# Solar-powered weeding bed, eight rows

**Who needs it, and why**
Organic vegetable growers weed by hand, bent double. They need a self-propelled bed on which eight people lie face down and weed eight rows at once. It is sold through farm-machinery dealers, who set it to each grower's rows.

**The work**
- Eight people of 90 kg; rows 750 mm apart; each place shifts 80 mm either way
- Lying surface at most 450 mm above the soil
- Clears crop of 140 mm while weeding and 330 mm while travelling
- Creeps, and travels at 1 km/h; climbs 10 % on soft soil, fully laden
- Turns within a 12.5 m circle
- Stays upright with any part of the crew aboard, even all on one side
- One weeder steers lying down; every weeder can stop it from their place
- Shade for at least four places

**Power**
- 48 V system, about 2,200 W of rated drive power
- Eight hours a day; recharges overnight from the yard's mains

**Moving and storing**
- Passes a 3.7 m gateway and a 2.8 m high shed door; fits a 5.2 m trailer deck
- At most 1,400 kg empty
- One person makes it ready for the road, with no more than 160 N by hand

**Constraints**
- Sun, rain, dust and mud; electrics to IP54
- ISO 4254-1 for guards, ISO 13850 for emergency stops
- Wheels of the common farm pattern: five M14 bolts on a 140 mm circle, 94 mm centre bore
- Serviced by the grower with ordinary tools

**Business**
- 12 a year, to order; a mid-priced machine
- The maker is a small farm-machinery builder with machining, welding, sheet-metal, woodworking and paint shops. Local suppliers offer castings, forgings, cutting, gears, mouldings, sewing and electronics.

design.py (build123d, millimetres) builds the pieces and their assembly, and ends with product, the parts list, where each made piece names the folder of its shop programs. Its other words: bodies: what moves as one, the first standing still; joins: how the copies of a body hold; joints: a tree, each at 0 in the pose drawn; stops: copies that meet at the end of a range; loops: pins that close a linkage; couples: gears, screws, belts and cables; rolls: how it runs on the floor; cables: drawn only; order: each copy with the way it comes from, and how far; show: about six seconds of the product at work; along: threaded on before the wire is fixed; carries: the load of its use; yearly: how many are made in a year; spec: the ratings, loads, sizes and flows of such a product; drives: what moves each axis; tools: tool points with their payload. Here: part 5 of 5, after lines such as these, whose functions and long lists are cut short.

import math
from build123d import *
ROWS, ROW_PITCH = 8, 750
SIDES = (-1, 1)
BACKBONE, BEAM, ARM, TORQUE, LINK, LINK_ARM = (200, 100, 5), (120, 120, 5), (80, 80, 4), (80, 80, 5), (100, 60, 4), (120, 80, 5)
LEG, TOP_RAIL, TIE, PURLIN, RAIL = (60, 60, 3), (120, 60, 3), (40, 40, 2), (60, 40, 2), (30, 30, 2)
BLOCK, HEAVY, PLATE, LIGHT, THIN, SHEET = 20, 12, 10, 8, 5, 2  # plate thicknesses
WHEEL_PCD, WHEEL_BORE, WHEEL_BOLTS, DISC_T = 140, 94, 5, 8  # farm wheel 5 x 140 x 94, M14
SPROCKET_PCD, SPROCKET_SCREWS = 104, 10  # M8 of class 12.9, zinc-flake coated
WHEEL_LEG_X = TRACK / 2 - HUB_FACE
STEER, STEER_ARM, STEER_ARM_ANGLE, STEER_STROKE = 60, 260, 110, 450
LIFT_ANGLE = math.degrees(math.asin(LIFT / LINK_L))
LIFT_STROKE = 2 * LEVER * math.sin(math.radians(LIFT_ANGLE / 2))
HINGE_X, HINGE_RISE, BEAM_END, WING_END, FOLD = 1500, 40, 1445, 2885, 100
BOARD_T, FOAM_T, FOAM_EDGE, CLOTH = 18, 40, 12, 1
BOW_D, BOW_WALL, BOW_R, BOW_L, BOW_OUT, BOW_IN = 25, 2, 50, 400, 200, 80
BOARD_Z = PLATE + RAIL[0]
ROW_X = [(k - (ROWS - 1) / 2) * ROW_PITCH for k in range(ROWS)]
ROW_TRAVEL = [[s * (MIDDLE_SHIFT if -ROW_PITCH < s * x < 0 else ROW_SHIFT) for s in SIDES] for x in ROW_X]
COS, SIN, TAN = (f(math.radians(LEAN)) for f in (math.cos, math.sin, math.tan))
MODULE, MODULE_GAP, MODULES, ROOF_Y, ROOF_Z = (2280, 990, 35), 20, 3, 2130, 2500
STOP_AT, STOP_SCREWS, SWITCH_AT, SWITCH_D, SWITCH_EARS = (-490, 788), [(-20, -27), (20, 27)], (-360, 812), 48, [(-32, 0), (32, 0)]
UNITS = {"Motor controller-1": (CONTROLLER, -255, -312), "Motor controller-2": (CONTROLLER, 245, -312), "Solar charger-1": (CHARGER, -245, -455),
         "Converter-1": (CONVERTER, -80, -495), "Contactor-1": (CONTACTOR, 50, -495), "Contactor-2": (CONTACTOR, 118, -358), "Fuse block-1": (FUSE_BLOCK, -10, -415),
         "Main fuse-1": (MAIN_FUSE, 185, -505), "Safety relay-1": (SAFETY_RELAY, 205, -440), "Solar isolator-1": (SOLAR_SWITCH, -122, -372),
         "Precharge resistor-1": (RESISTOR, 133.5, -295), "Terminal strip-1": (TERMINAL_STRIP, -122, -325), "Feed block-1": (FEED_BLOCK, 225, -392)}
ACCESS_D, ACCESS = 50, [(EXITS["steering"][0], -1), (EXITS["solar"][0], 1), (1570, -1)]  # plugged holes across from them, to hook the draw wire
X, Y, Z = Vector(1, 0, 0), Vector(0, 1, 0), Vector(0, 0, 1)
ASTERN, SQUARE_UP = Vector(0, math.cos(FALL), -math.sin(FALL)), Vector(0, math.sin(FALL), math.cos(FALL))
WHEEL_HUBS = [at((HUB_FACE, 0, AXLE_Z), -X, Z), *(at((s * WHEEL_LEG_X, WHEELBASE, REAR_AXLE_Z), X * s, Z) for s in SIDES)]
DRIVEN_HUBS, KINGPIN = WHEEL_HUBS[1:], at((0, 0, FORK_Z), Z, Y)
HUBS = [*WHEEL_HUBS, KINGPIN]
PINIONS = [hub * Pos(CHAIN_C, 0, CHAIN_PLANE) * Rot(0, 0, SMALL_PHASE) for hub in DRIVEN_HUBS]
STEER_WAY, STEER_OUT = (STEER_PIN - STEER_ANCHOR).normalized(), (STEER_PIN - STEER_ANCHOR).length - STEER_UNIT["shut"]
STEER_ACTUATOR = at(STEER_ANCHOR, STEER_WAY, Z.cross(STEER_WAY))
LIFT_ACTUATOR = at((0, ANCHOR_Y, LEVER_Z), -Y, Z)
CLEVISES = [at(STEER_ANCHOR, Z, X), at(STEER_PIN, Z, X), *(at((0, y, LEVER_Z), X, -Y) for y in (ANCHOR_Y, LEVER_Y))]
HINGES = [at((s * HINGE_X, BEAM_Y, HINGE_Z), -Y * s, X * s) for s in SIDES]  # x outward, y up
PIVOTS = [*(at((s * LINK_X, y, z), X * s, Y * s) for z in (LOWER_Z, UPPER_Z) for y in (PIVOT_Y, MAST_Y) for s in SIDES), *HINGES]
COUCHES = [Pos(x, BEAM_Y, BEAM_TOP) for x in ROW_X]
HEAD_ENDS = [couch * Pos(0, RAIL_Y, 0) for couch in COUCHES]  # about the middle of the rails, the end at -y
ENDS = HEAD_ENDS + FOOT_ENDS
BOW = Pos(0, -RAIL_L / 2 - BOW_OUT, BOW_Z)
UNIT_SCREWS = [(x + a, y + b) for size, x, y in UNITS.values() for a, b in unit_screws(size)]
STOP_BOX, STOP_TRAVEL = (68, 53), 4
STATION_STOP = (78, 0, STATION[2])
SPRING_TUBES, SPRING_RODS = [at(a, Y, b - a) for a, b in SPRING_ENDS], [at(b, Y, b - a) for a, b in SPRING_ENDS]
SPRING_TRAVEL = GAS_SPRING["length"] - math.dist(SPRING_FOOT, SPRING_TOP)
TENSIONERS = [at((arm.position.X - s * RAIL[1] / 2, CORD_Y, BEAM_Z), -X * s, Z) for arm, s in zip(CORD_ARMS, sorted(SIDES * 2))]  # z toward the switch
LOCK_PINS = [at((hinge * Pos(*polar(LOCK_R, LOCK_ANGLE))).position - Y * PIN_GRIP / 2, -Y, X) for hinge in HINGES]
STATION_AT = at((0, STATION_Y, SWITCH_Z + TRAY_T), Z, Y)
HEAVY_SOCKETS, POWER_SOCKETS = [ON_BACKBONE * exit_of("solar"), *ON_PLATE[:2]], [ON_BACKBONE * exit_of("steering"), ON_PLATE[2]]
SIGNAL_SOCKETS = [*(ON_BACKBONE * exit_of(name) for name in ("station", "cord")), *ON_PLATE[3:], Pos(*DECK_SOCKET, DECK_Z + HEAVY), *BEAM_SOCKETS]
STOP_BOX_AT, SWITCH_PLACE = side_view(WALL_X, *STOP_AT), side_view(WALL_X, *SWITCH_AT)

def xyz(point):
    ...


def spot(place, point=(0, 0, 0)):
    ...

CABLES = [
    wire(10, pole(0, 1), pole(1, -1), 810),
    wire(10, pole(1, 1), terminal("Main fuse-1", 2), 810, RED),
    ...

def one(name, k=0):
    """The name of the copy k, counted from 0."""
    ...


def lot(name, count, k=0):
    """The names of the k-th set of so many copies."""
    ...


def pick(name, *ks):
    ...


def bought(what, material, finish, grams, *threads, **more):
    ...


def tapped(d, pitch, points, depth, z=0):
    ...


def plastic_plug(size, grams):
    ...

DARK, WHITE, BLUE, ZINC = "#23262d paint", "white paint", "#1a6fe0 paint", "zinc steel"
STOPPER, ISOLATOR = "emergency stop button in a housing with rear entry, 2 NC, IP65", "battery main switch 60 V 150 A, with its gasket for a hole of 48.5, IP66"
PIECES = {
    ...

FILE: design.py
    "Main switch": bought(ISOLATOR, "PA6", "black plastic", 160, *tapped(4, 0.7, SWITCH_EARS, -12, -SHEET)), "Main switch knob": bought(ISOLATOR, "PA6", "red plastic", 30),
    "Stop box": bought(STOPPER, "ABS", "yellow plastic", 110, *tapped(4, 0.7, STOP_SCREWS, 10)), "Stop button": bought(STOPPER, "PA6", "red plastic", 28),
    "Beam plug": plastic_plug(BEAM, 65), "Link plug": plastic_plug(LINK, 30), "Square plug": plastic_plug(LEG, 19), "Arm plug": plastic_plug(ARM, 32),
    "Purlin plug": plastic_plug(PURLIN, 14), "Small plug": plastic_plug(RAIL, 6), "Link arm plug": plastic_plug(LINK_ARM, 45), "Centre plug": plastic_plug(TIE, 9),
    "Outrigger plug": plastic_plug(TORQUE, 31),
    "Access plug": bought("ribbed round plug for a hole of 50", "LDPE", "black plastic", 13),
    "Drain plug": bought("ribbed rubber drain plug for a hole of 6, IP54", "rubber", "black rubber", 1),
    "Grommet": bought("push-in cable grommet for a 12 mm hole, bore 8, ribbed shank", "LDPE", "black plastic", 0.6),
    "Wheel washer": bought("wedge-lock washer pair M14, 15.2 x 23 x 3.4", "steel", ZINC, 6), "Lock washer": bought("wedge-lock washer pair M6, 6.5 x 10.8 x 1.8", "steel", ZINC, 0.7),
    "Short tie": bought("weatherproof nylon tie, 4.8 wide and 300 long", "PA6", "black plastic", 2.2, flexible=True),
    "Front tie": bought("weatherproof nylon tie, 4.8 wide and 300 long", "PA6", "black plastic", 2.2, flexible=True),
    "Arm tie": bought("weatherproof nylon tie, 9 wide and 500 long", "PA6", "black plastic", 7, flexible=True),
    "Beam tie": bought("weatherproof nylon tie, 9 wide and 610 long", "PA6", "black plastic", 9, flexible=True),
    "Roller plug": bought("ribbed end plug for round tube 50 x 2", "LDPE", "white plastic", 13),
}

HANDS = list(enumerate(("left", "right")))


def hub_of(k):
    return [one(name, k) for name in ("Hub", "Inner cup", "Outer cup", "Hub seal")] + lot("Wheel washer", WHEEL_BOLTS, k) + lot("Wheel bolt", WHEEL_BOLTS, k)


def axle_of(k):
    return [one(name, k) for name in ("Inner cone", "Bearing spacer", "Bearing shim", "Outer cone", "Axle nut")] + lot("Axle bolt", 4, k)


def eyes(*ks):
    return [name for k in ks for name in (one("Pivot sleeve", k), *lot("Bush", 2, k))]


def pivot_pins(*ks):
    return [name for k in ks for name in (one("Pivot pin", k), one("Clip shim", k), one("Circlip", k), *lot("Pivot shim", 2, k))]


def clevis(k):
    """Pin, shims, circlip and, on the lift, spacers."""
    if k < 2:
        return [one(name, k) for name in ("Actuator pin", "Small clip shim", "Small circlip")]
    return [one(name, k - 2) for name in ("Lift pin", "Large clip shim", "Large circlip")] + lot("Lift spacer", 2, k - 2)


def cord_arms(*ks):
    return [name for k in ks for name in (one("Cord arm", k), one("Small plug", k), one("Cord tensioner", k), *lot("Tensioner nut", 2, k))]


def cord_switch_of(k):
    """The switch of the left wing (0), the row beam (1) or the right wing (2), with its screws."""
    return [one(("Left cord switch", "Cord switch", "Right cord switch")[k]), *lot("Lock washer", 2, k), *lot("Cord switch screw", 2, k)]


def couch_of(k):
    return ([one(name, k) for name in ("Saddle", "Clamp plate", "Couch board", "Couch foam", "Couch cover")]
            + [copy for name in ("Guide roller", "Clamp washer", "Clamp bolt", "Couch screw") for copy in lot(name, 4, k)]
            + [one(name, end) for name in ("Couch rail", "Weld nut", "Star knob") for end in (k, k + ROWS)])


def rest_of(k):
    return [one("Rest bow", k), one("Rest plate", k), one("Head pad", k) if k < ROWS else one("Shin pad", k - ROWS)]


def carrier(row):
    return "left wing" if ROW_X[row] < -HINGE_X else "right wing" if ROW_X[row] > HINGE_X else "row beam"


def rest_name(k):
    return f"{'head' if k < ROWS else 'shin'} rest {k % ROWS + 1}"


def row_stops(body):
    return [name for row in range(ROWS) if carrier(row) == body for name in lot("Row stop", 2, row)]

BODIES = {
    "chassis": ["Backbone-1"],
    "fork": ["Fork crown-1", "Fork leg-1", *lot("Fork rib", 2), "Kingpin-1", "Stub axle-1", *axle_of(0), *axle_of(3), *lot("Kingpin key", 2), "Steering boss-1", *lot("Steering lever", 2),
             "End washer-1", "Magnet carrier-1", *lot("Magnet screw", 2), *clevis(1)],
    "front wheel": [*hub_of(0), "Hub cap-1", "Front rim-1", "Front tyre-1"],
    **{f"{side} wheel": [*hub_of(k + 1), one("Hub cap", k + 1), one("Rear rim", k), one("Rear tyre", k), one("Chain wheel", k), *lot("Chain wheel screw", SPROCKET_SCREWS, k)] for k, side in HANDS},
    **{f"{side} pinion": [one(name, k) for name in ("Gearbox shaft", "Pinion key", "Pinion", "Set screw")] for k, side in HANDS},
    "steering actuator": ["Steering actuator-1"], "steering rod": ["Steering rod-1"],
    "lift frame": [*lot("Lower link", 2), "Torque tube-1", *lot("Lift lever", 2), *eyes(0, 1, 2, 3), *lot("Link plug", 4), *clevis(3)],
    **{f"{side} upper link": [one("Upper link", k), *eyes(4 + k, 6 + k), *lot("Square plug", 2, k)] for k, side in HANDS},
    "lift actuator": ["Lift actuator-1"], "lift rod": ["Lift rod-1"],
    "row beam": ["Row beam-1", *lot("Beam cap", 2), *lot("Mast", 4), *lot("Hinge plate", 4), *pivot_pins(2, 3, 6, 7, 8, 9), *lot("Spring anchor", 2), *cord_arms(1, 2),
                 "Centre arm-1", "Centre plug-1", *cord_switch_of(1), "Station tray-1", "Control station-1", *lot("Gland", 2), *pick("Signal socket", 5, 6), *pick("Signal plug", 5, 6),
                 "Tray magnet-1", *lot("Tray screw", 2), *row_stops("row beam")],
    **{f"{side} wing": [*(one(name, k) for name in ("Wing beam", "Wing cap", "Wing stop", "Wing stop nut", "Beam plug", "Wing handle", "Spring lug", "Switch arm")), *lot("Wing lug", 2, k),
                        *eyes(8 + k), *cord_arms(3 * k), one("Small plug", 4 + k), *cord_switch_of(2 * k), *row_stops(f"{side} wing")] for k, side in HANDS},
    **{f"{side} gas {body}": [one(name, k), one("Gas spring pin", 2 * k + i), one("Gas spring circlip", 2 * k + i)]
       for k, side in HANDS for i, (body, name) in enumerate((("spring", "Gas spring tube"), ("rod", "Gas spring rod")))},
    **{f"{side} lock pin": [one("Lock pin", k)] for k, side in HANDS},
    "main switch": ["Main switch knob-1"], "stop button": ["Stop button-1"], "station stop button": ["Station stop button-1"],
    **{f"couch {k + 1}": couch_of(k) for k in range(ROWS)},
    **{rest_name(k): rest_of(k) for k in range(2 * ROWS)},
}


def join(kind, a, *others):
    return [[a, b, kind] for b in others]


RIVET_NUTS = lot("Rivet nut", 20)
JOINS = [
    *join("weld", "Backbone-1", "Backbone cap-1", "Nose plate-1", "Doubler-1", "Tow eye-3", "Lift stop-1", *lot("Gusset", 2), *lot("Arm flange", 2)),
    *join("weld", "Rear beam-1", *lot("Gusset", 2), *lot("Link arm", 2), *lot("Link bracket", 4), *lot("Wheel leg", 2), *lot("Wheel arm", 2), *lot("Rear post", 2), *lot("Tow eye", 2)),
    *(j for plate in ("Nose deck-1", "Nose floor-1") for j in join("weld", plate, "Nose plate-1", "Box carrier-1", *lot("Nose cheek", 2))),
    *join("weld", "Doubler-1", "Outrigger-1"), *join("weld", "Steering post-1", "Outrigger-1", *lot("Actuator lug", 2)),
    *join("weld", "Fork crown-1", "Fork leg-1", *lot("Fork rib", 2)), *join("weld", "Fork leg-1", *lot("Fork rib", 2)),
    *join("weld", "Steering boss-1", *lot("Steering lever", 2)),
    *join("weld", "Torque tube-1", *lot("Lower link", 2), *lot("Lift lever", 2)),
    *join("weld", "Row beam-1", *lot("Beam cap", 2), *lot("Mast", 4), *lot("Hinge plate", 4), *pick("Cord arm", 1, 2), "Centre arm-1"),
    *join("weld", "Centre arm-1", "Station tray-1"), *join("magnet", "Station tray-1", "Control station-1"), *join("press", "Backbone-1", *lot("Access plug", len(ACCESS))),
    *join("weld", "Box shell-1", "Left box side-1", "Right box side-1", "Battery frame-1"), *join("weld", "Lid top-1", *lot("Lid cheek", 2), "Latch keeper-1"),
    *join("press", "Hub-4", "Kingpin seal-1"), *join("press", "Outrigger-1", "Outrigger plug-1"), *join("press", "Steering post-1", "Arm plug-3"),
    *join("press", "Sensor bracket-1", "Grommet-1"), *join("press", "Shelf-1", *lot("Clinch nut", 4, 1)), *join("press", "Centre arm-1", "Centre plug-1"), *join("glue", "Box shell-1", "Lid seal-1"), *join("press", "Box shell-1", "Drain plug-1"), *join("glue", "Module frame-3", *lot("Roof reflector", 2)),
    *(j for k, wall in enumerate(("Left box side-1", "Right box side-1")) for j in join("press", wall, *lot("Clinch nut", 2, k)) + join("glue", wall, one("Side reflector", k))),
    *(j for k in (0, 1) for j in (
        *join("weld", one("Nose cheek", k), "Nose plate-1", "Box carrier-1"), *join("weld", one("Wheel leg", k), one("Wheel arm", k), one("Jack lug", k), *lot("Axle rib", 2, k)), *join("weld", one("Wheel arm", k), *lot("Axle rib", 2, k)),
        *join("weld", one("Front arm", k), one("Arm flange", k), one("Foot pad", k)), *join("weld", one("Rear stay", k), one("Rear post", k), one("Rear arm", k)),
        *join("weld", one("Rear arm", k), one("Foot pad", 2 + k)), *join("weld", one("Link arm", k), *lot("Link bracket", 2, k)), *join("weld", one("Gusset", k), one("Anchor ear", k)),
        *join("weld", one("Guard cover", k), one("Guard band", k), *lot("Guard spacer", 2, 2 * k)), *join("weld", one("Hood cover", k), one("Hood band", k), *lot("Guard spacer", 2, 2 * k + 1)),
        *join("weld", one("Lower link", k), *pick("Pivot sleeve", k, 2 + k)), *join("weld", one("Upper link", k), *pick("Pivot sleeve", 4 + k, 6 + k)),
        *join("weld", one("Wing beam", k), *(one(name, k) for name in ("Wing cap", "Switch arm", "Wing handle")), one("Cord arm", 3 * k), *lot("Wing lug", 2, k)),
        *join("weld", one("Wing cap", k), one("Spring lug", k)), *join("weld", one("Mast", 3 * k), one("Spring anchor", k)),
        *join("weld", one("Lift guard side", k), "Lift guard top-1", *lot("Lift guard spacer", 2, k)),
        *join("weld", one("Pivot sleeve", 8 + k), *lot("Wing lug", 2, k)), *join("weld", one("Wing cap", k), *lot("Wing lug", 2, k)), *join("weld", one("Beam cap", k), *lot("Hinge plate", 2, k)),
        *join("weld", one("Portal head", k), *lot("Leg", 2, k), *lot("Top rail", 2)), *join("weld", one("Portal tie", k), *lot("Leg", 2, k)),
        *join("weld", one("Top rail", k), *pick("Rail cap", 1 - k, 2 + k)), *join("weld", one("Curtain rail", k), *pick("Leg", 1 - k, 3 - k)),
        *join("weld", one("Purlin", k), *lot("Roof bearer", 2)),
        *join("crimp", one("Portal head", k), *lot("Rivet nut", 4, k)), *join("crimp", one("Top rail", k), *RIVET_NUTS[8 + 6 * k:14 + 6 * k]),
        *join("glue", one("Screen roller", k), one("Screen", k)), *join("sew", one("Screen", k), *lot("Screen tie", 2, k)),
        *join("tie", one("Strap", k), one("Curtain", k)), *join("tie", one("Strap", 2 + k), one("Mirrored curtain", k)),
        # A curtain is sewn from two widths, their seam allowances left out
        *join("sew", one("Curtain", k), one("Curtain skirt", k), one("Curtain tape", 2 * k)), *join("sew", one("Mirrored curtain", k), one("Mirrored skirt", k), one("Curtain tape", 3 - 2 * k)),
        *join("sew", one("Curtain skirt", k), one("Hem roll", 1 + 2 * k)), *join("sew", one("Mirrored skirt", k), one("Hem roll", 2 * k)),
        *join("press", one("Wing beam", k), one("Beam plug", k)), *join("press", one("Lower link", k), *lot("Link plug", 2, k)),
        *join("press", one("Upper link", k), *lot("Square plug", 2, k)), *join("press", one("Purlin", k), *lot("Purlin plug", 2, k)),
        *join("press", one("Screen roller", k), *lot("Roller plug", 2, k)),
        *join("press", one("Wheel arm", k), one("Arm plug", k)), *join("press", one("Link arm", k), one("Link arm plug", k)), *join("press", one("Switch arm", k), one("Small plug", 4 + k)),
        *join("press", one("Rear stay", k), *lot("Square plug", 2, 2 + k)), *join("press", one("Front arm", k), one("Square plug", 8 + k)), *join("press", one("Rear arm", k), one("Square plug", 10 + k)))),
    *([one(a, k), one(b, k), kind] for k in range(4) for a, b, kind in (("Leg", "Leg foot", "weld"), ("Valance", "Curtain tape", "glue"), ("Hem roll", "Hem tie", "sew"), ("Cord arm", "Small plug", "press"))),
    *(j for k in range(4) for j in join("press", one("Hub", k), *hub_of(k)[1:4])),
    *join("tie", "Outrigger-1", *lot("Arm tie", 2)), *join("tie", "Leg-1", *lot("Short tie", 2)), *join("tie", "Front arm-1", *lot("Front tie", 2)), *join("tie", "Rear beam-1", *lot("Beam tie", 4)),
    *([one("Hub", k), one("Hub cap", k), "press"] for k in range(3)),
    *(j for k in range(len(PIVOTS)) for j in join("press", *eyes(k))),
    # The foam is glued on; the cover is drawn over it and stapled under the board, its hem and staples left out
    *(j for k in range(ROWS) for j in join("glue", one("Couch board", k), one("Couch foam", k), one("Couch cover", k))),
    *(j for k in range(2 * ROWS) for j in (*join("weld", one("Couch rail", k), one("Saddle", k % ROWS), one("Weld nut", k)), [*rest_of(k)[:2], "weld"], [*rest_of(k)[1:], "glue"])),
]


def joint(name, kind, on, place, axis=None, span=None, **more):
    return {"name": name, "type": kind, "on": on, "moves": more.pop("moves", name), "at": xyz(place.position), "axis": xyz(axis or place.z_axis.direction),
            **({"range": span} if span else {}), **more}


def pinned(a, b, place):
    return {"between": [a, b], "at": xyz(place.position), "axis": xyz(place.z_axis.direction)}


JOINTS = [
    joint("steering", "hinge", "chassis", KINGPIN, span=[-STEER, STEER], moves="fork"),
    joint("front wheel", "hinge", "fork", WHEEL_HUBS[0], X),
    *(joint(f"{side} wheel", "hinge", "chassis", DRIVEN_HUBS[k], X) for k, side in HANDS),
    *(joint(f"{side} pinion", "hinge", "chassis", PINIONS[k], X) for k, side in HANDS),
    joint("steering actuator", "hinge", "chassis", CLEVISES[0]),
    joint("steering rod", "slide", "steering actuator", STEER_ACTUATOR, span=[round(-STEER_OUT, 1), round(STEER_STROKE - STEER_OUT, 1)]),
    joint("lift", "hinge", "chassis", PIVOTS[0], span=[0, round(LIFT_ANGLE, 1)], moves="lift frame"),
    joint("row beam", "hinge", "lift frame", PIVOTS[3]),
    *(joint(f"{side} upper link", "hinge", "chassis", PIVOTS[4 + k], -X) for k, side in HANDS),
    joint("lift actuator", "hinge", "chassis", CLEVISES[2]),
    joint("lift rod", "slide", "lift actuator", LIFT_ACTUATOR, span=[-math.floor(LIFT_STROKE), 0]),
    # The gas spring bears 240 of an empty wing's 446 N m, and slows it: one person folds it with 140 N at the handle, and it stays down with its outer couch off.
    # Its lock pin is pulled first, and put back through hinge plates and lugs in either pose
    *(joint(f"{side} wing", "hinge", "row beam", HINGES[k], span=[0, FOLD]) for k, side in HANDS),
    *(joint(f"{side} gas spring", "hinge", "row beam", SPRING_TUBES[k]) for k, side in HANDS),
    *(joint(f"{side} gas rod", "slide", f"{side} gas spring", SPRING_RODS[k], SPRING_TUBES[k].x_axis.direction, [0, round(SPRING_TRAVEL, 1)]) for k, side in HANDS),
    *(joint(f"{side} lock pin", "slide", "row beam", LOCK_PINS[k], span=[0, 150], loose=True) for k, side in HANDS),
    joint("main switch", "hinge", "chassis", SWITCH_PLACE, span=[0, 90], holds_by=["Main switch knob-1", "Main switch-1"]),
    joint("stop button", "slide", "chassis", STOP_BOX_AT, span=[-STOP_TRAVEL, 0], holds_by=["Stop button-1", "Stop box-1"]),
    joint("station stop button", "slide", "row beam", STATION_AT * Pos(*STATION_STOP), span=[-STOP_TRAVEL, 0], holds_by=["Station stop button-1", "Control station-1"]),
    *(joint(f"couch {k + 1}", "slide", carrier(k), COUCHES[k], X, ROW_TRAVEL[k], holds_by=[one("Clamp plate", k), {"left wing": "Wing beam-1", "right wing": "Wing beam-2"}.get(carrier(k), "Row beam-1")])
      for k in range(ROWS)),
    # A rest is used up to 120 out, where 80 of its bow stay in the rails; at the range's end it comes out
    *(joint(rest_name(k), "slide", f"couch {k % ROWS + 1}", ENDS[k] * BOW, Y if k >= ROWS else -Y, [-BOW_IN, BOW_L - BOW_OUT], comes_out=True, holds_by=[one("Star knob", k), one("Rest bow", k)])
      for k in range(2 * ROWS)),
]


def put(names, way=Z, travel=60):
    return {"put": [names] if isinstance(names, str) else list(names), "from": xyz(way), "travel": travel}


def group(name, first, *steps):
    return {"group": name, "steps": [{"put": [first] if isinstance(first, str) else first}, *steps]}


def outward(names, travel=60):
    """Left copies from the left, then right copies from the right."""
    return [put(names[:len(names) // 2], -X, travel), put(names[len(names) // 2:], X, travel)]


def end_for_end(names, way, travel=60):
    """The copies of the portal's one half, then those of the half that is turned."""
    return [put(names[:len(names) // 2], way, travel), put(names[len(names) // 2:], Vector(-way.X, -way.Y, way.Z), travel)]


def hub_steps(k):
    """A driven hub takes its guard before the chain wheel. The end play is read on a dial gauge with trial shims, and the pack is made up to suit."""
    out, driven = HUBS[k].z_axis.direction, k in (1, 2)
    guard = [group(f"guard {k}", one("Guard cover", k - 1), put(one("Guard band", k - 1), -out), put(lot("Guard spacer", 2, 2 * k - 2), -out, 80))] if driven else []
    wheel = [put(f"@guard {k}", -out), put(one("Chain wheel", k - 1), -out), put(lot("Chain wheel screw", SPROCKET_SCREWS, k - 1), -out)] if driven else []
    return [*guard, group(f"hub {k + 1}", one("Hub", k), put([one("Inner cup", k), one("Inner cone", k)], -out), put(one("Hub seal", k), -out),
                          put(one("Bearing spacer", k), out, 150), put(one("Bearing shim", k), out), put([one("Outer cup", k), one("Outer cone", k)], out, 80), *wheel)]


def axle_steps(k):
    out = HUBS[k].z_axis.direction
    return [put(one("Stub axle", k), -out, 220), put(lot("Axle bolt", 4, k), -out), *hub_steps(k), put(f"@hub {k + 1}", out, 200), put(one("Axle nut", k), out), put(one("Hub cap", k), out)]


def wheel_steps(k):
    out = HUBS[k].z_axis.direction
    return [put([one(f"Rear {part}", k - 1) if k else f"Front {part}-1" for part in ("rim", "tyre")], out, 250), *(put(lot(name, WHEEL_BOLTS, k), out, 100) for name in ("Wheel washer", "Wheel bolt"))]


def drive_steps(k):
    out = X * SIDES[k]
    key = PINIONS[k].x_axis.direction
    return [group(f"gear motor {k + 1}", [one(name, k) for name in ("Gearbox", "Gearbox shaft", "Wheel motor", "Motor brake")], put(one("Pinion key", k), key, 20)),
            put(one("Jack screw", k), Z, 70), {"put": [one("Jack nut", k)], "path": [[0, 0, -45], xyz(out * -100)]},
            put(f"@gear motor {k + 1}", -out, 80), put(lot("Gearbox washer", 4, k), out), put(lot("Gearbox bolt", 4, k), out), put(one("Pinion", k), out), put(one("Set screw", k), key, 30),
            *axle_steps(k + 1), {"put": [one("Chain", k)], "in_place": "wound"}, put(lot("Guard screw", 2, 2 * k), out, 90), *wheel_steps(k + 1),
            group(f"hood {k + 1}", one("Hood cover", k), put(one("Hood band", k), -out), put(lot("Guard spacer", 2, 2 * k + 1), -out, 80)),
            put(f"@hood {k + 1}", Z, 250), put(lot("Guard screw", 2, 2 * k + 1), out, 90)]


def eye_steps(*ks):
    """All sleeves are welded in, and the weldment reamed and coated, before the bushes are pressed."""
    ways = {k: PIVOTS[k].z_axis.direction for k in ks}
    return [*(put(eyes(k)[0], way, 90) for k, way in ways.items()), *(put(bush, way * s, 30) for k, way in ways.items() for bush, s in zip(eyes(k)[1:], (1, -1)))]


def pin_steps(*ks):
    """The shims go in from the open side of each fork, as many as its gaps take; those under the circlip leave it less than 1 of float."""
    return [step for k in ks for step in (put(lot("Pivot shim", 2, k), Z if k > 3 else -Z), put(one("Pivot pin", k), PIVOTS[k].z_axis.direction, 115),
                                          *(put(one(name, k), -PIVOTS[k].z_axis.direction, 15) for name in ("Clip shim", "Circlip")))]


def clevis_steps(*ks):
    return [step for k in ks for step in (*([put(clevis(k)[3:])] if k > 1 else []), put(clevis(k)[0], CLEVISES[k].z_axis.direction, 160 if k > 1 else 70),
                                          *(put(name, -CLEVISES[k].z_axis.direction, 20) for name in clevis(k)[1:3]))]


def cord_steps(k):
    way = TENSIONERS[k].z_axis.direction
    return [put(one("Small plug", k), -Y), group(f"tensioner {k + 1}", one("Cord tensioner", k), put(one("Tensioner nut", 2 * k), -way)), put(f"@tensioner {k + 1}", way), put(one("Tensioner nut", 2 * k + 1), -way, 30)]


def switch_steps(k):
    switch, *screws = cord_switch_of(k)
    return [put(switch), put(screws[:2], -Z), put(screws[2:], -Z)]


def plug_steps(kind, *ks):
    places = {"Heavy": HEAVY_SOCKETS, "Power": POWER_SOCKETS, "Signal": SIGNAL_SOCKETS}[kind]
    return [put(one(f"{kind} {part}", k), places[k].z_axis.direction, 30) for k in ks for part in ("socket", "plug")]


def wing_steps(k):
    """The stop screw is set so that the wing is level and its lock pin slides free."""
    out = X * SIDES[k]
    return [group(f"wing {k + 1}", one("Wing beam", k), put(one("Wing cap", k), -out), put(lot("Wing lug", 2, k)), put([one("Cord arm", 3 * k), one("Switch arm", k)], -Y), put(one("Spring lug", k), -out),
                  put(one("Wing handle", k), out), *eye_steps(8 + k), put(one("Small plug", 4 + k), -Y), *cord_steps(3 * k), *switch_steps(2 * k),
                  {"put": [one("Beam plug", k)], "path": [xyz(out * 20), [0, 0, -150]]}, put(one("Wing stop nut", k), -out), put(one("Wing stop", k), -out, 70), put(row_stops(f"{HANDS[k][1]} wing"), -Z)),
            put(f"@wing {k + 1}", out, 150), *pin_steps(8 + k), put(one("Lock pin", k), -Y, 150)]


def spring_steps(k):
    """With its couches on, the wing is folded and locked, and the clevises of the spring, at full length, are turned until their pins slide in."""
    return [put([one("Gas spring tube", k), one("Gas spring rod", k)], -Z), put(lot("Gas spring pin", 2, k), Y), put(lot("Gas spring circlip", 2, k), -Y, 15)]


def couch_steps(k):
    ends = (k, k + ROWS)
    return [group(f"cushion {k + 1}", one("Couch board", k), put(one("Couch foam", k)), put(one("Couch cover", k), Z, 80)),
            *(group(rest_name(e), rest_of(e)[0], put(rest_of(e)[1]), put(rest_of(e)[2])) for e in ends),
            group(f"couch {k + 1}", one("Saddle", k), put(pick("Couch rail", *ends)), put(pick("Weld nut", *ends), -Z), put(f"@cushion {k + 1}"), put(lot("Couch screw", 4, k), -Z),
                  *(put(f"@{rest_name(e)}", way, 220) for e, way in zip(ends, (-Y, Y))), put(pick("Star knob", *ends), -Z)),
            put(f"@couch {k + 1}", Z, 150), put(lot("Guide roller", 4, k), -Z), put(one("Clamp plate", k), -Z), put(lot("Clamp washer", 4, k), -Z), put(lot("Clamp bolt", 4, k), -Z, 150)]


SLANT = Vector(COS, 0, SIN)
# Weldments are drilled in line and coated before anything is pressed or screwed into them. Screws without a lock nut or a wedge-lock washer get
# medium thread locker. Each socket's lead is drawn forward through the backbone before the steering hub and the box go on; the leads outside are plugged in
ORDER = [
    {"put": ["Backbone-1"]}, put("Nose plate-1", -Y), put(lot("Nose cheek", 2), -Y), put("Box carrier-1", -Y), put("Nose deck-1"), put("Nose floor-1", -Z, 140), put("Backbone cap-1", Y), put("Rear beam-1", -Z),
    *outward(lot("Gusset", 2), WHEEL_LEG_X), *outward(lot("Anchor ear", 2)), put("Lift stop-1", SQUARE_UP),
    *(step for k in (0, 1) for step in (group(f"link arm {k + 1}", one("Link arm", k), *outward(lot("Link bracket", 2, k))), put(f"@link arm {k + 1}", -Y, 200))), *outward(lot("Wheel leg", 2)),
    put(lot("Wheel arm", 2), Z, 100), put(lot("Axle rib", 4), -Z), *outward(lot("Jack lug", 2)[::-1]), put(lot("Tow eye", 2)), put("Tow eye-3", -Z),
    put(lot("Rear post", 2)), put(lot("Rear stay", 2)), *outward(lot("Rear arm", 2)), *outward(lot("Arm flange", 2)), *outward(lot("Front arm", 2)), put(lot("Foot pad", 4)),
    put("Doubler-1", X), put("Outrigger-1", X), put("Steering post-1"), put(lot("Actuator lug", 2), -X),
    put(lot("Arm plug", 2), Y, 18), put("Outrigger plug-1", X), put("Arm plug-3"), put([*pick("Square plug", 4, 6), *lot("Link arm plug", 2)], -Y), put(pick("Square plug", 5, 7), Y),
    *outward(pick("Square plug", 8, 10, 9, 11)), put("Socket plate-1", Y), put(lot("Socket plate screw", 4), Y), *plug_steps("Heavy", 0, 1, 2), *plug_steps("Power", 0, 1), *plug_steps("Signal", *range(5)),
    *(put(one("Access plug", k), X * s) for k, (_, s) in enumerate(ACCESS)),
    *drive_steps(0), *drive_steps(1),
    *hub_steps(3), put("@hub 4", -Z, 220), put(lot("Wheel washer", WHEEL_BOLTS, 3)), put(lot("Wheel bolt", WHEEL_BOLTS, 3)),
    group("fork", "Fork crown-1", put("Fork leg-1", -Z), put(lot("Fork rib", 2), -X - Z), put("Kingpin-1", -Z, 330), put(lot("Axle bolt", 4, 3), -Z), *axle_steps(0)),
    put("@fork", -Z, 310), put("Axle nut-4", Z, 140), put("Kingpin seal-1", Z, 120), put("Kingpin key-1", Y, 20), put("Kingpin key-2", -Y, 20),
    group("steering arm", "Steering boss-1", put("Steering lever-1"), put("Steering lever-2", -Z)), put("@steering arm", Z, 110), put("End washer-1"), put("Magnet carrier-1"), put(lot("Magnet screw", 2)),
    group("sensor", "Sensor bracket-1", put("Grommet-1", Y, 10), put("Angle sensor-1", Y), put(lot("Sensor screw", 2))), put("@sensor", Z, 120), put(lot("Bracket screw", 2)), *wheel_steps(0),
    put(["Steering actuator-1", "Steering rod-1"], -STEER_ACTUATOR.x_axis.direction, 120), *clevis_steps(0, 1),
    group("lift frame", "Torque tube-1", *outward(lot("Lift lever", 2), 700), *outward(lot("Lower link", 2)), *eye_steps(0, 1, 2, 3), put(pick("Link plug", 0, 2), -Y), put(pick("Link plug", 1, 3), Y)),
    put(lot("Lift stop nut", 2), ASTERN), put(lot("Lift stop screw", 2), ASTERN, 80), put("@lift frame", -Z, 420), *pin_steps(0, 1),
    *(step for k in (0, 1) for step in (group(f"upper link {k + 1}", one("Upper link", k), *eye_steps(4 + k, 6 + k), put(one("Square plug", 2 * k), -Y), put(one("Square plug", 2 * k + 1), Y)),
                                        put(f"@upper link {k + 1}", Z, 120), *pin_steps(4 + k))),
    group("row beam", "Row beam-1", *outward(lot("Beam cap", 2)), put(lot("Mast", 4), Y + Z), put(lot("Hinge plate", 4)), *outward(lot("Spring anchor", 2)), put([*pick("Cord arm", 1, 2), "Centre arm-1"], -Y),
          put("Station tray-1"), put(["Centre plug-1", *lot("Gland", 2)], -Y), *plug_steps("Signal", 5, 6), *cord_steps(1), *cord_steps(2), *switch_steps(1), put(row_stops("row beam"), -Z),
          put("Tray magnet-1"), put(lot("Tray screw", 2)), put(["Control station-1", "Station stop button-1"])),
    put("@row beam", -Y, 130), *pin_steps(2, 3, 6, 7),
    put(["Lift actuator-1", "Lift rod-1"], Z, 150), *clevis_steps(2, 3),
    # With the actuator run out, both stop screws are turned against the levers until its pins turn by hand, and locked
    group("lift guard", "Lift guard top-1", *outward(lot("Lift guard side", 2)), put(lot("Lift guard spacer", 4), -Z, 220)), put("@lift guard", Z, 460), *outward(lot("Lift guard screw", 4)),
    *wing_steps(0), *wing_steps(1),
    *(step for k in range(ROWS) for step in couch_steps(k)), *spring_steps(0), *spring_steps(1),
    group("shelf", "Shelf-1", put(lot("Clinch nut", 2, 2), X, 10), put(lot("Clinch nut", 2, 3), -X, 10), put(UNITS), put(lot("Unit screw", len(UNIT_SCREWS))), put(lot("Standoff", 4)), put("Control board-1"), put(lot("Board screw", 4))),
    group("box", "Box shell-1", put("Battery frame-1"), put("Left box side-1", -X), put("Right box side-1", X), put("Drain plug-1", -Z), *outward(lot("Clinch nut", 4)), put("Vent-1", -Y), put(["Vent-2", "Entry plate-1"], Y),
          put(lot("Box screw", 2), -Y), put(lot("Box screw", 6)[2:], Y), *outward(lot("Side reflector", 2)), {"put": ["Lid seal-1"], "in_place": "wound"}),  # the strip is stuck on as it is led round
    put("@box", -Y), put(lot("Nut bar", 2), -Y, 30), put(lot("Box washer", 4), Y), put(lot("Box bolt", 4), Y), put(lot("Battery", 2), Z, 450), put("Battery bar-1", Z, 200),
    put(lot("Tie rod", 3), Z, 400), put(lot("Tie rod nut", 3), -Z), put(lot("Tie rod nut", 3, 1)),
    {"put": ["@shelf"], "path": [[0, 0, 70], [0, -90, 0], [0, 0, 300]]}, *outward(lot("Shelf screw", 4)),
    put(["Main switch-1", "Main switch knob-1"], -X, 45), put(lot("Main switch screw", 2), X), put(["Stop box-1", "Stop button-1"], X), put(lot("Stop box screw", 2), -X, 20),
    put("Charging socket-1", X), put(lot("Charging socket screw", 2), -X, 20),
    group("lid", "Lid top-1", *outward(lot("Lid cheek", 2)), put("Latch keeper-1", -Y)), put("@lid", Z, 250), *outward(lot("Lid washer", 4)), *outward(lot("Lid screw", 4)),
    put("Lid latch-1", -Y), put(lot("Latch screw", 2), -Y),
    group("portal", "Portal head-1", put(lot("Leg", 2), -Z), put("Portal tie-1", -Z), put(lot("Top rail", 2)), put("Portal head-2", -Z), put(lot("Leg", 2, 1), -Z), put("Portal tie-2", -Z),
          *end_for_end(lot("Rail cap", 4), -Y), *end_for_end(lot("Curtain rail", 2), SLANT), put(lot("Leg foot", 4), -Z),
          *end_for_end(RIVET_NUTS[:8], -Y, 20), *end_for_end(RIVET_NUTS[8:], X, 20)),
    put("@portal", Z, 300), put(lot("Portal washer", 8), Z, 40), put(lot("Portal bolt", 8), Z, 40),
    group("roof frame", "Roof bearer-1", put(lot("Purlin", 2), Z, 80), put("Roof bearer-2", -Z, 80), put(pick("Purlin plug", 0, 2), -Y), put(pick("Purlin plug", 1, 3), Y)),
    put("@roof frame", Z, 150), *end_for_end(lot("Bearer bolt", 8), -Y),
    *(put([one("Module frame", k), one("Solar module", k)]) for k in range(MODULES)),
    *({"put": lot("Module nut", 12)[2 * end + i::4], "path": [[0, -40 * SIDES[end], 0], [60 * s, 0, 0], [0, 0, -50], [600 * s, 0, 0]]} for end in (0, 1) for i, s in enumerate(SIDES)),
    *({"put": lot("Module bolt", 12)[i::2], "path": [[0, 0, -90], [600 * s, 0, 0]]} for i, s in enumerate(SIDES)), put(lot("Roof reflector", 2), -Z),
    {"put": [*lot("Short tie", 2), *lot("Front tie", 2), *lot("Arm tie", 2), *lot("Beam tie", 4)], "in_place": "tied"}, *end_for_end(lot("Header", 2), -Y), *end_for_end(lot("Header screw", 8), -Y),
    *({"put": lot(name, count), "in_place": "tied"} for name, count in (("Curtain", 2), ("Mirrored curtain", 2), ("Curtain skirt", 2), ("Mirrored skirt", 2), ("Hem roll", 4), ("Hem tie", 4), ("Strap", 4))),
    *end_for_end(lot("Curtain tape", 4), SLANT),
    *end_for_end(lot("Valance", 4), X, 1000), *end_for_end(lot("Upper valance screw", 12), X), *end_for_end(lot("Lower valance screw", 12), SLANT),
    *(group(f"screen {k + 1}", one("Screen roller", k), {"put": [one("Screen", k)], "in_place": "wound"}, {"put": lot("Screen tie", 2, k), "in_place": "tied"},
            *outward(lot("Roller plug", 2, k)[::-SIDES[k]])) for k in (0, 1)),
    *end_for_end(["@screen 1", "@screen 2"], -Y), *end_for_end(lot("Batten", 2), -Y, 20), *end_for_end(lot("Batten screw", 10), -Y, 30),
]

WEEDER_KG = 90
product = {
    "name": "Solar weeding bed, eight rows",
    "yearly": 12,
    "pieces": PIECES,
    "bodies": BODIES,
    "joins": JOINS,
    "joints": JOINTS,
    "loops": [pinned("steering rod", "fork", CLEVISES[1]), *(pinned(f"{side} upper link", "row beam", PIVOTS[6 + k]) for k, side in HANDS), pinned("lift rod", "lift frame", CLEVISES[3]),
              *(pinned(f"{side} gas rod", f"{side} wing", SPRING_RODS[k]) for k, side in HANDS)],
    "couples": [{"follows": f"{side} pinion", "drive": f"{side} wheel", "between": [one("Pinion", k), one("Chain wheel", k)], "belt": one("Chain", k)} for k, side in HANDS],
    "stops": [{"joint": "lift", "at": 0, "between": ["Lift lever-1", "Lift stop screw-1"]},
              *({"joint": f"{side} wing", "at": angle, "between": pair} for k, side in HANDS
                for angle, pair in ((0, [one("Wing stop", k), one("Beam cap", k)]), (FOLD, [one("Wing beam", k), one("Hinge plate", 2 * k)]))),
              *({"joint": f"couch {k + 1}", "at": end, "between": [one("Clamp plate", k), one("Row stop", 2 * k + i)]} for k in range(ROWS) for i, end in enumerate(ROW_TRAVEL[k]))],
    "drives": [*({"joint": f"{side} wheel", "by": [one("Wheel motor", k), one("Gearbox shaft", k)], "rated": 680, "peak": 1400, "speed": 59, "brake": True} for k, side in HANDS),
               {"joint": "steering rod", "by": ["Steering actuator-1", "Steering rod-1"], "rated": 4500, "peak": 4500, "speed": 24, "brake": True},
               {"joint": "lift rod", "by": ["Lift actuator-1", "Lift rod-1"], "rated": 16000, "peak": 16000, "speed": 8, "brake": True}],
    "rolls": {"along": [0, -1, 0], "wheels": [["front wheel", "Front tyre-1"], ["left wheel", "Rear tyre-1"], ["right wheel", "Rear tyre-2"]]},
    "tools": [{"on": one("Couch board", k), "at": xyz(spot(HEAD_ENDS[k], (0, 0, BOARD_Z + BOARD_T + FOAM_T))), "payload_kg": WEEDER_KG} for k in range(ROWS)],
    "carries": [{"on": lot("Couch board", ROWS), "newtons": round(ROWS * WEEDER_KG * 9.81)}],
    "cables": CABLES,
    "order": ORDER,
    "show": [{"move": {"roll": 900}, "seconds": 1.5, "steady": True}, {"move": {"lift rod": -295}, "seconds": 1}, {"move": {"steering rod": 150}, "seconds": 0.8},
             {"move": {"steering rod": -150}, "seconds": 1}, {"move": {"steering rod": 0, "lift rod": 0}, "seconds": 1}, {"move": {"roll": 1800}, "seconds": 1.5, "steady": True}],
    "spec": {"grams": 1100000, "volts": 48, "watts": 2200, "run_hours": 8, "ip": 54},
}
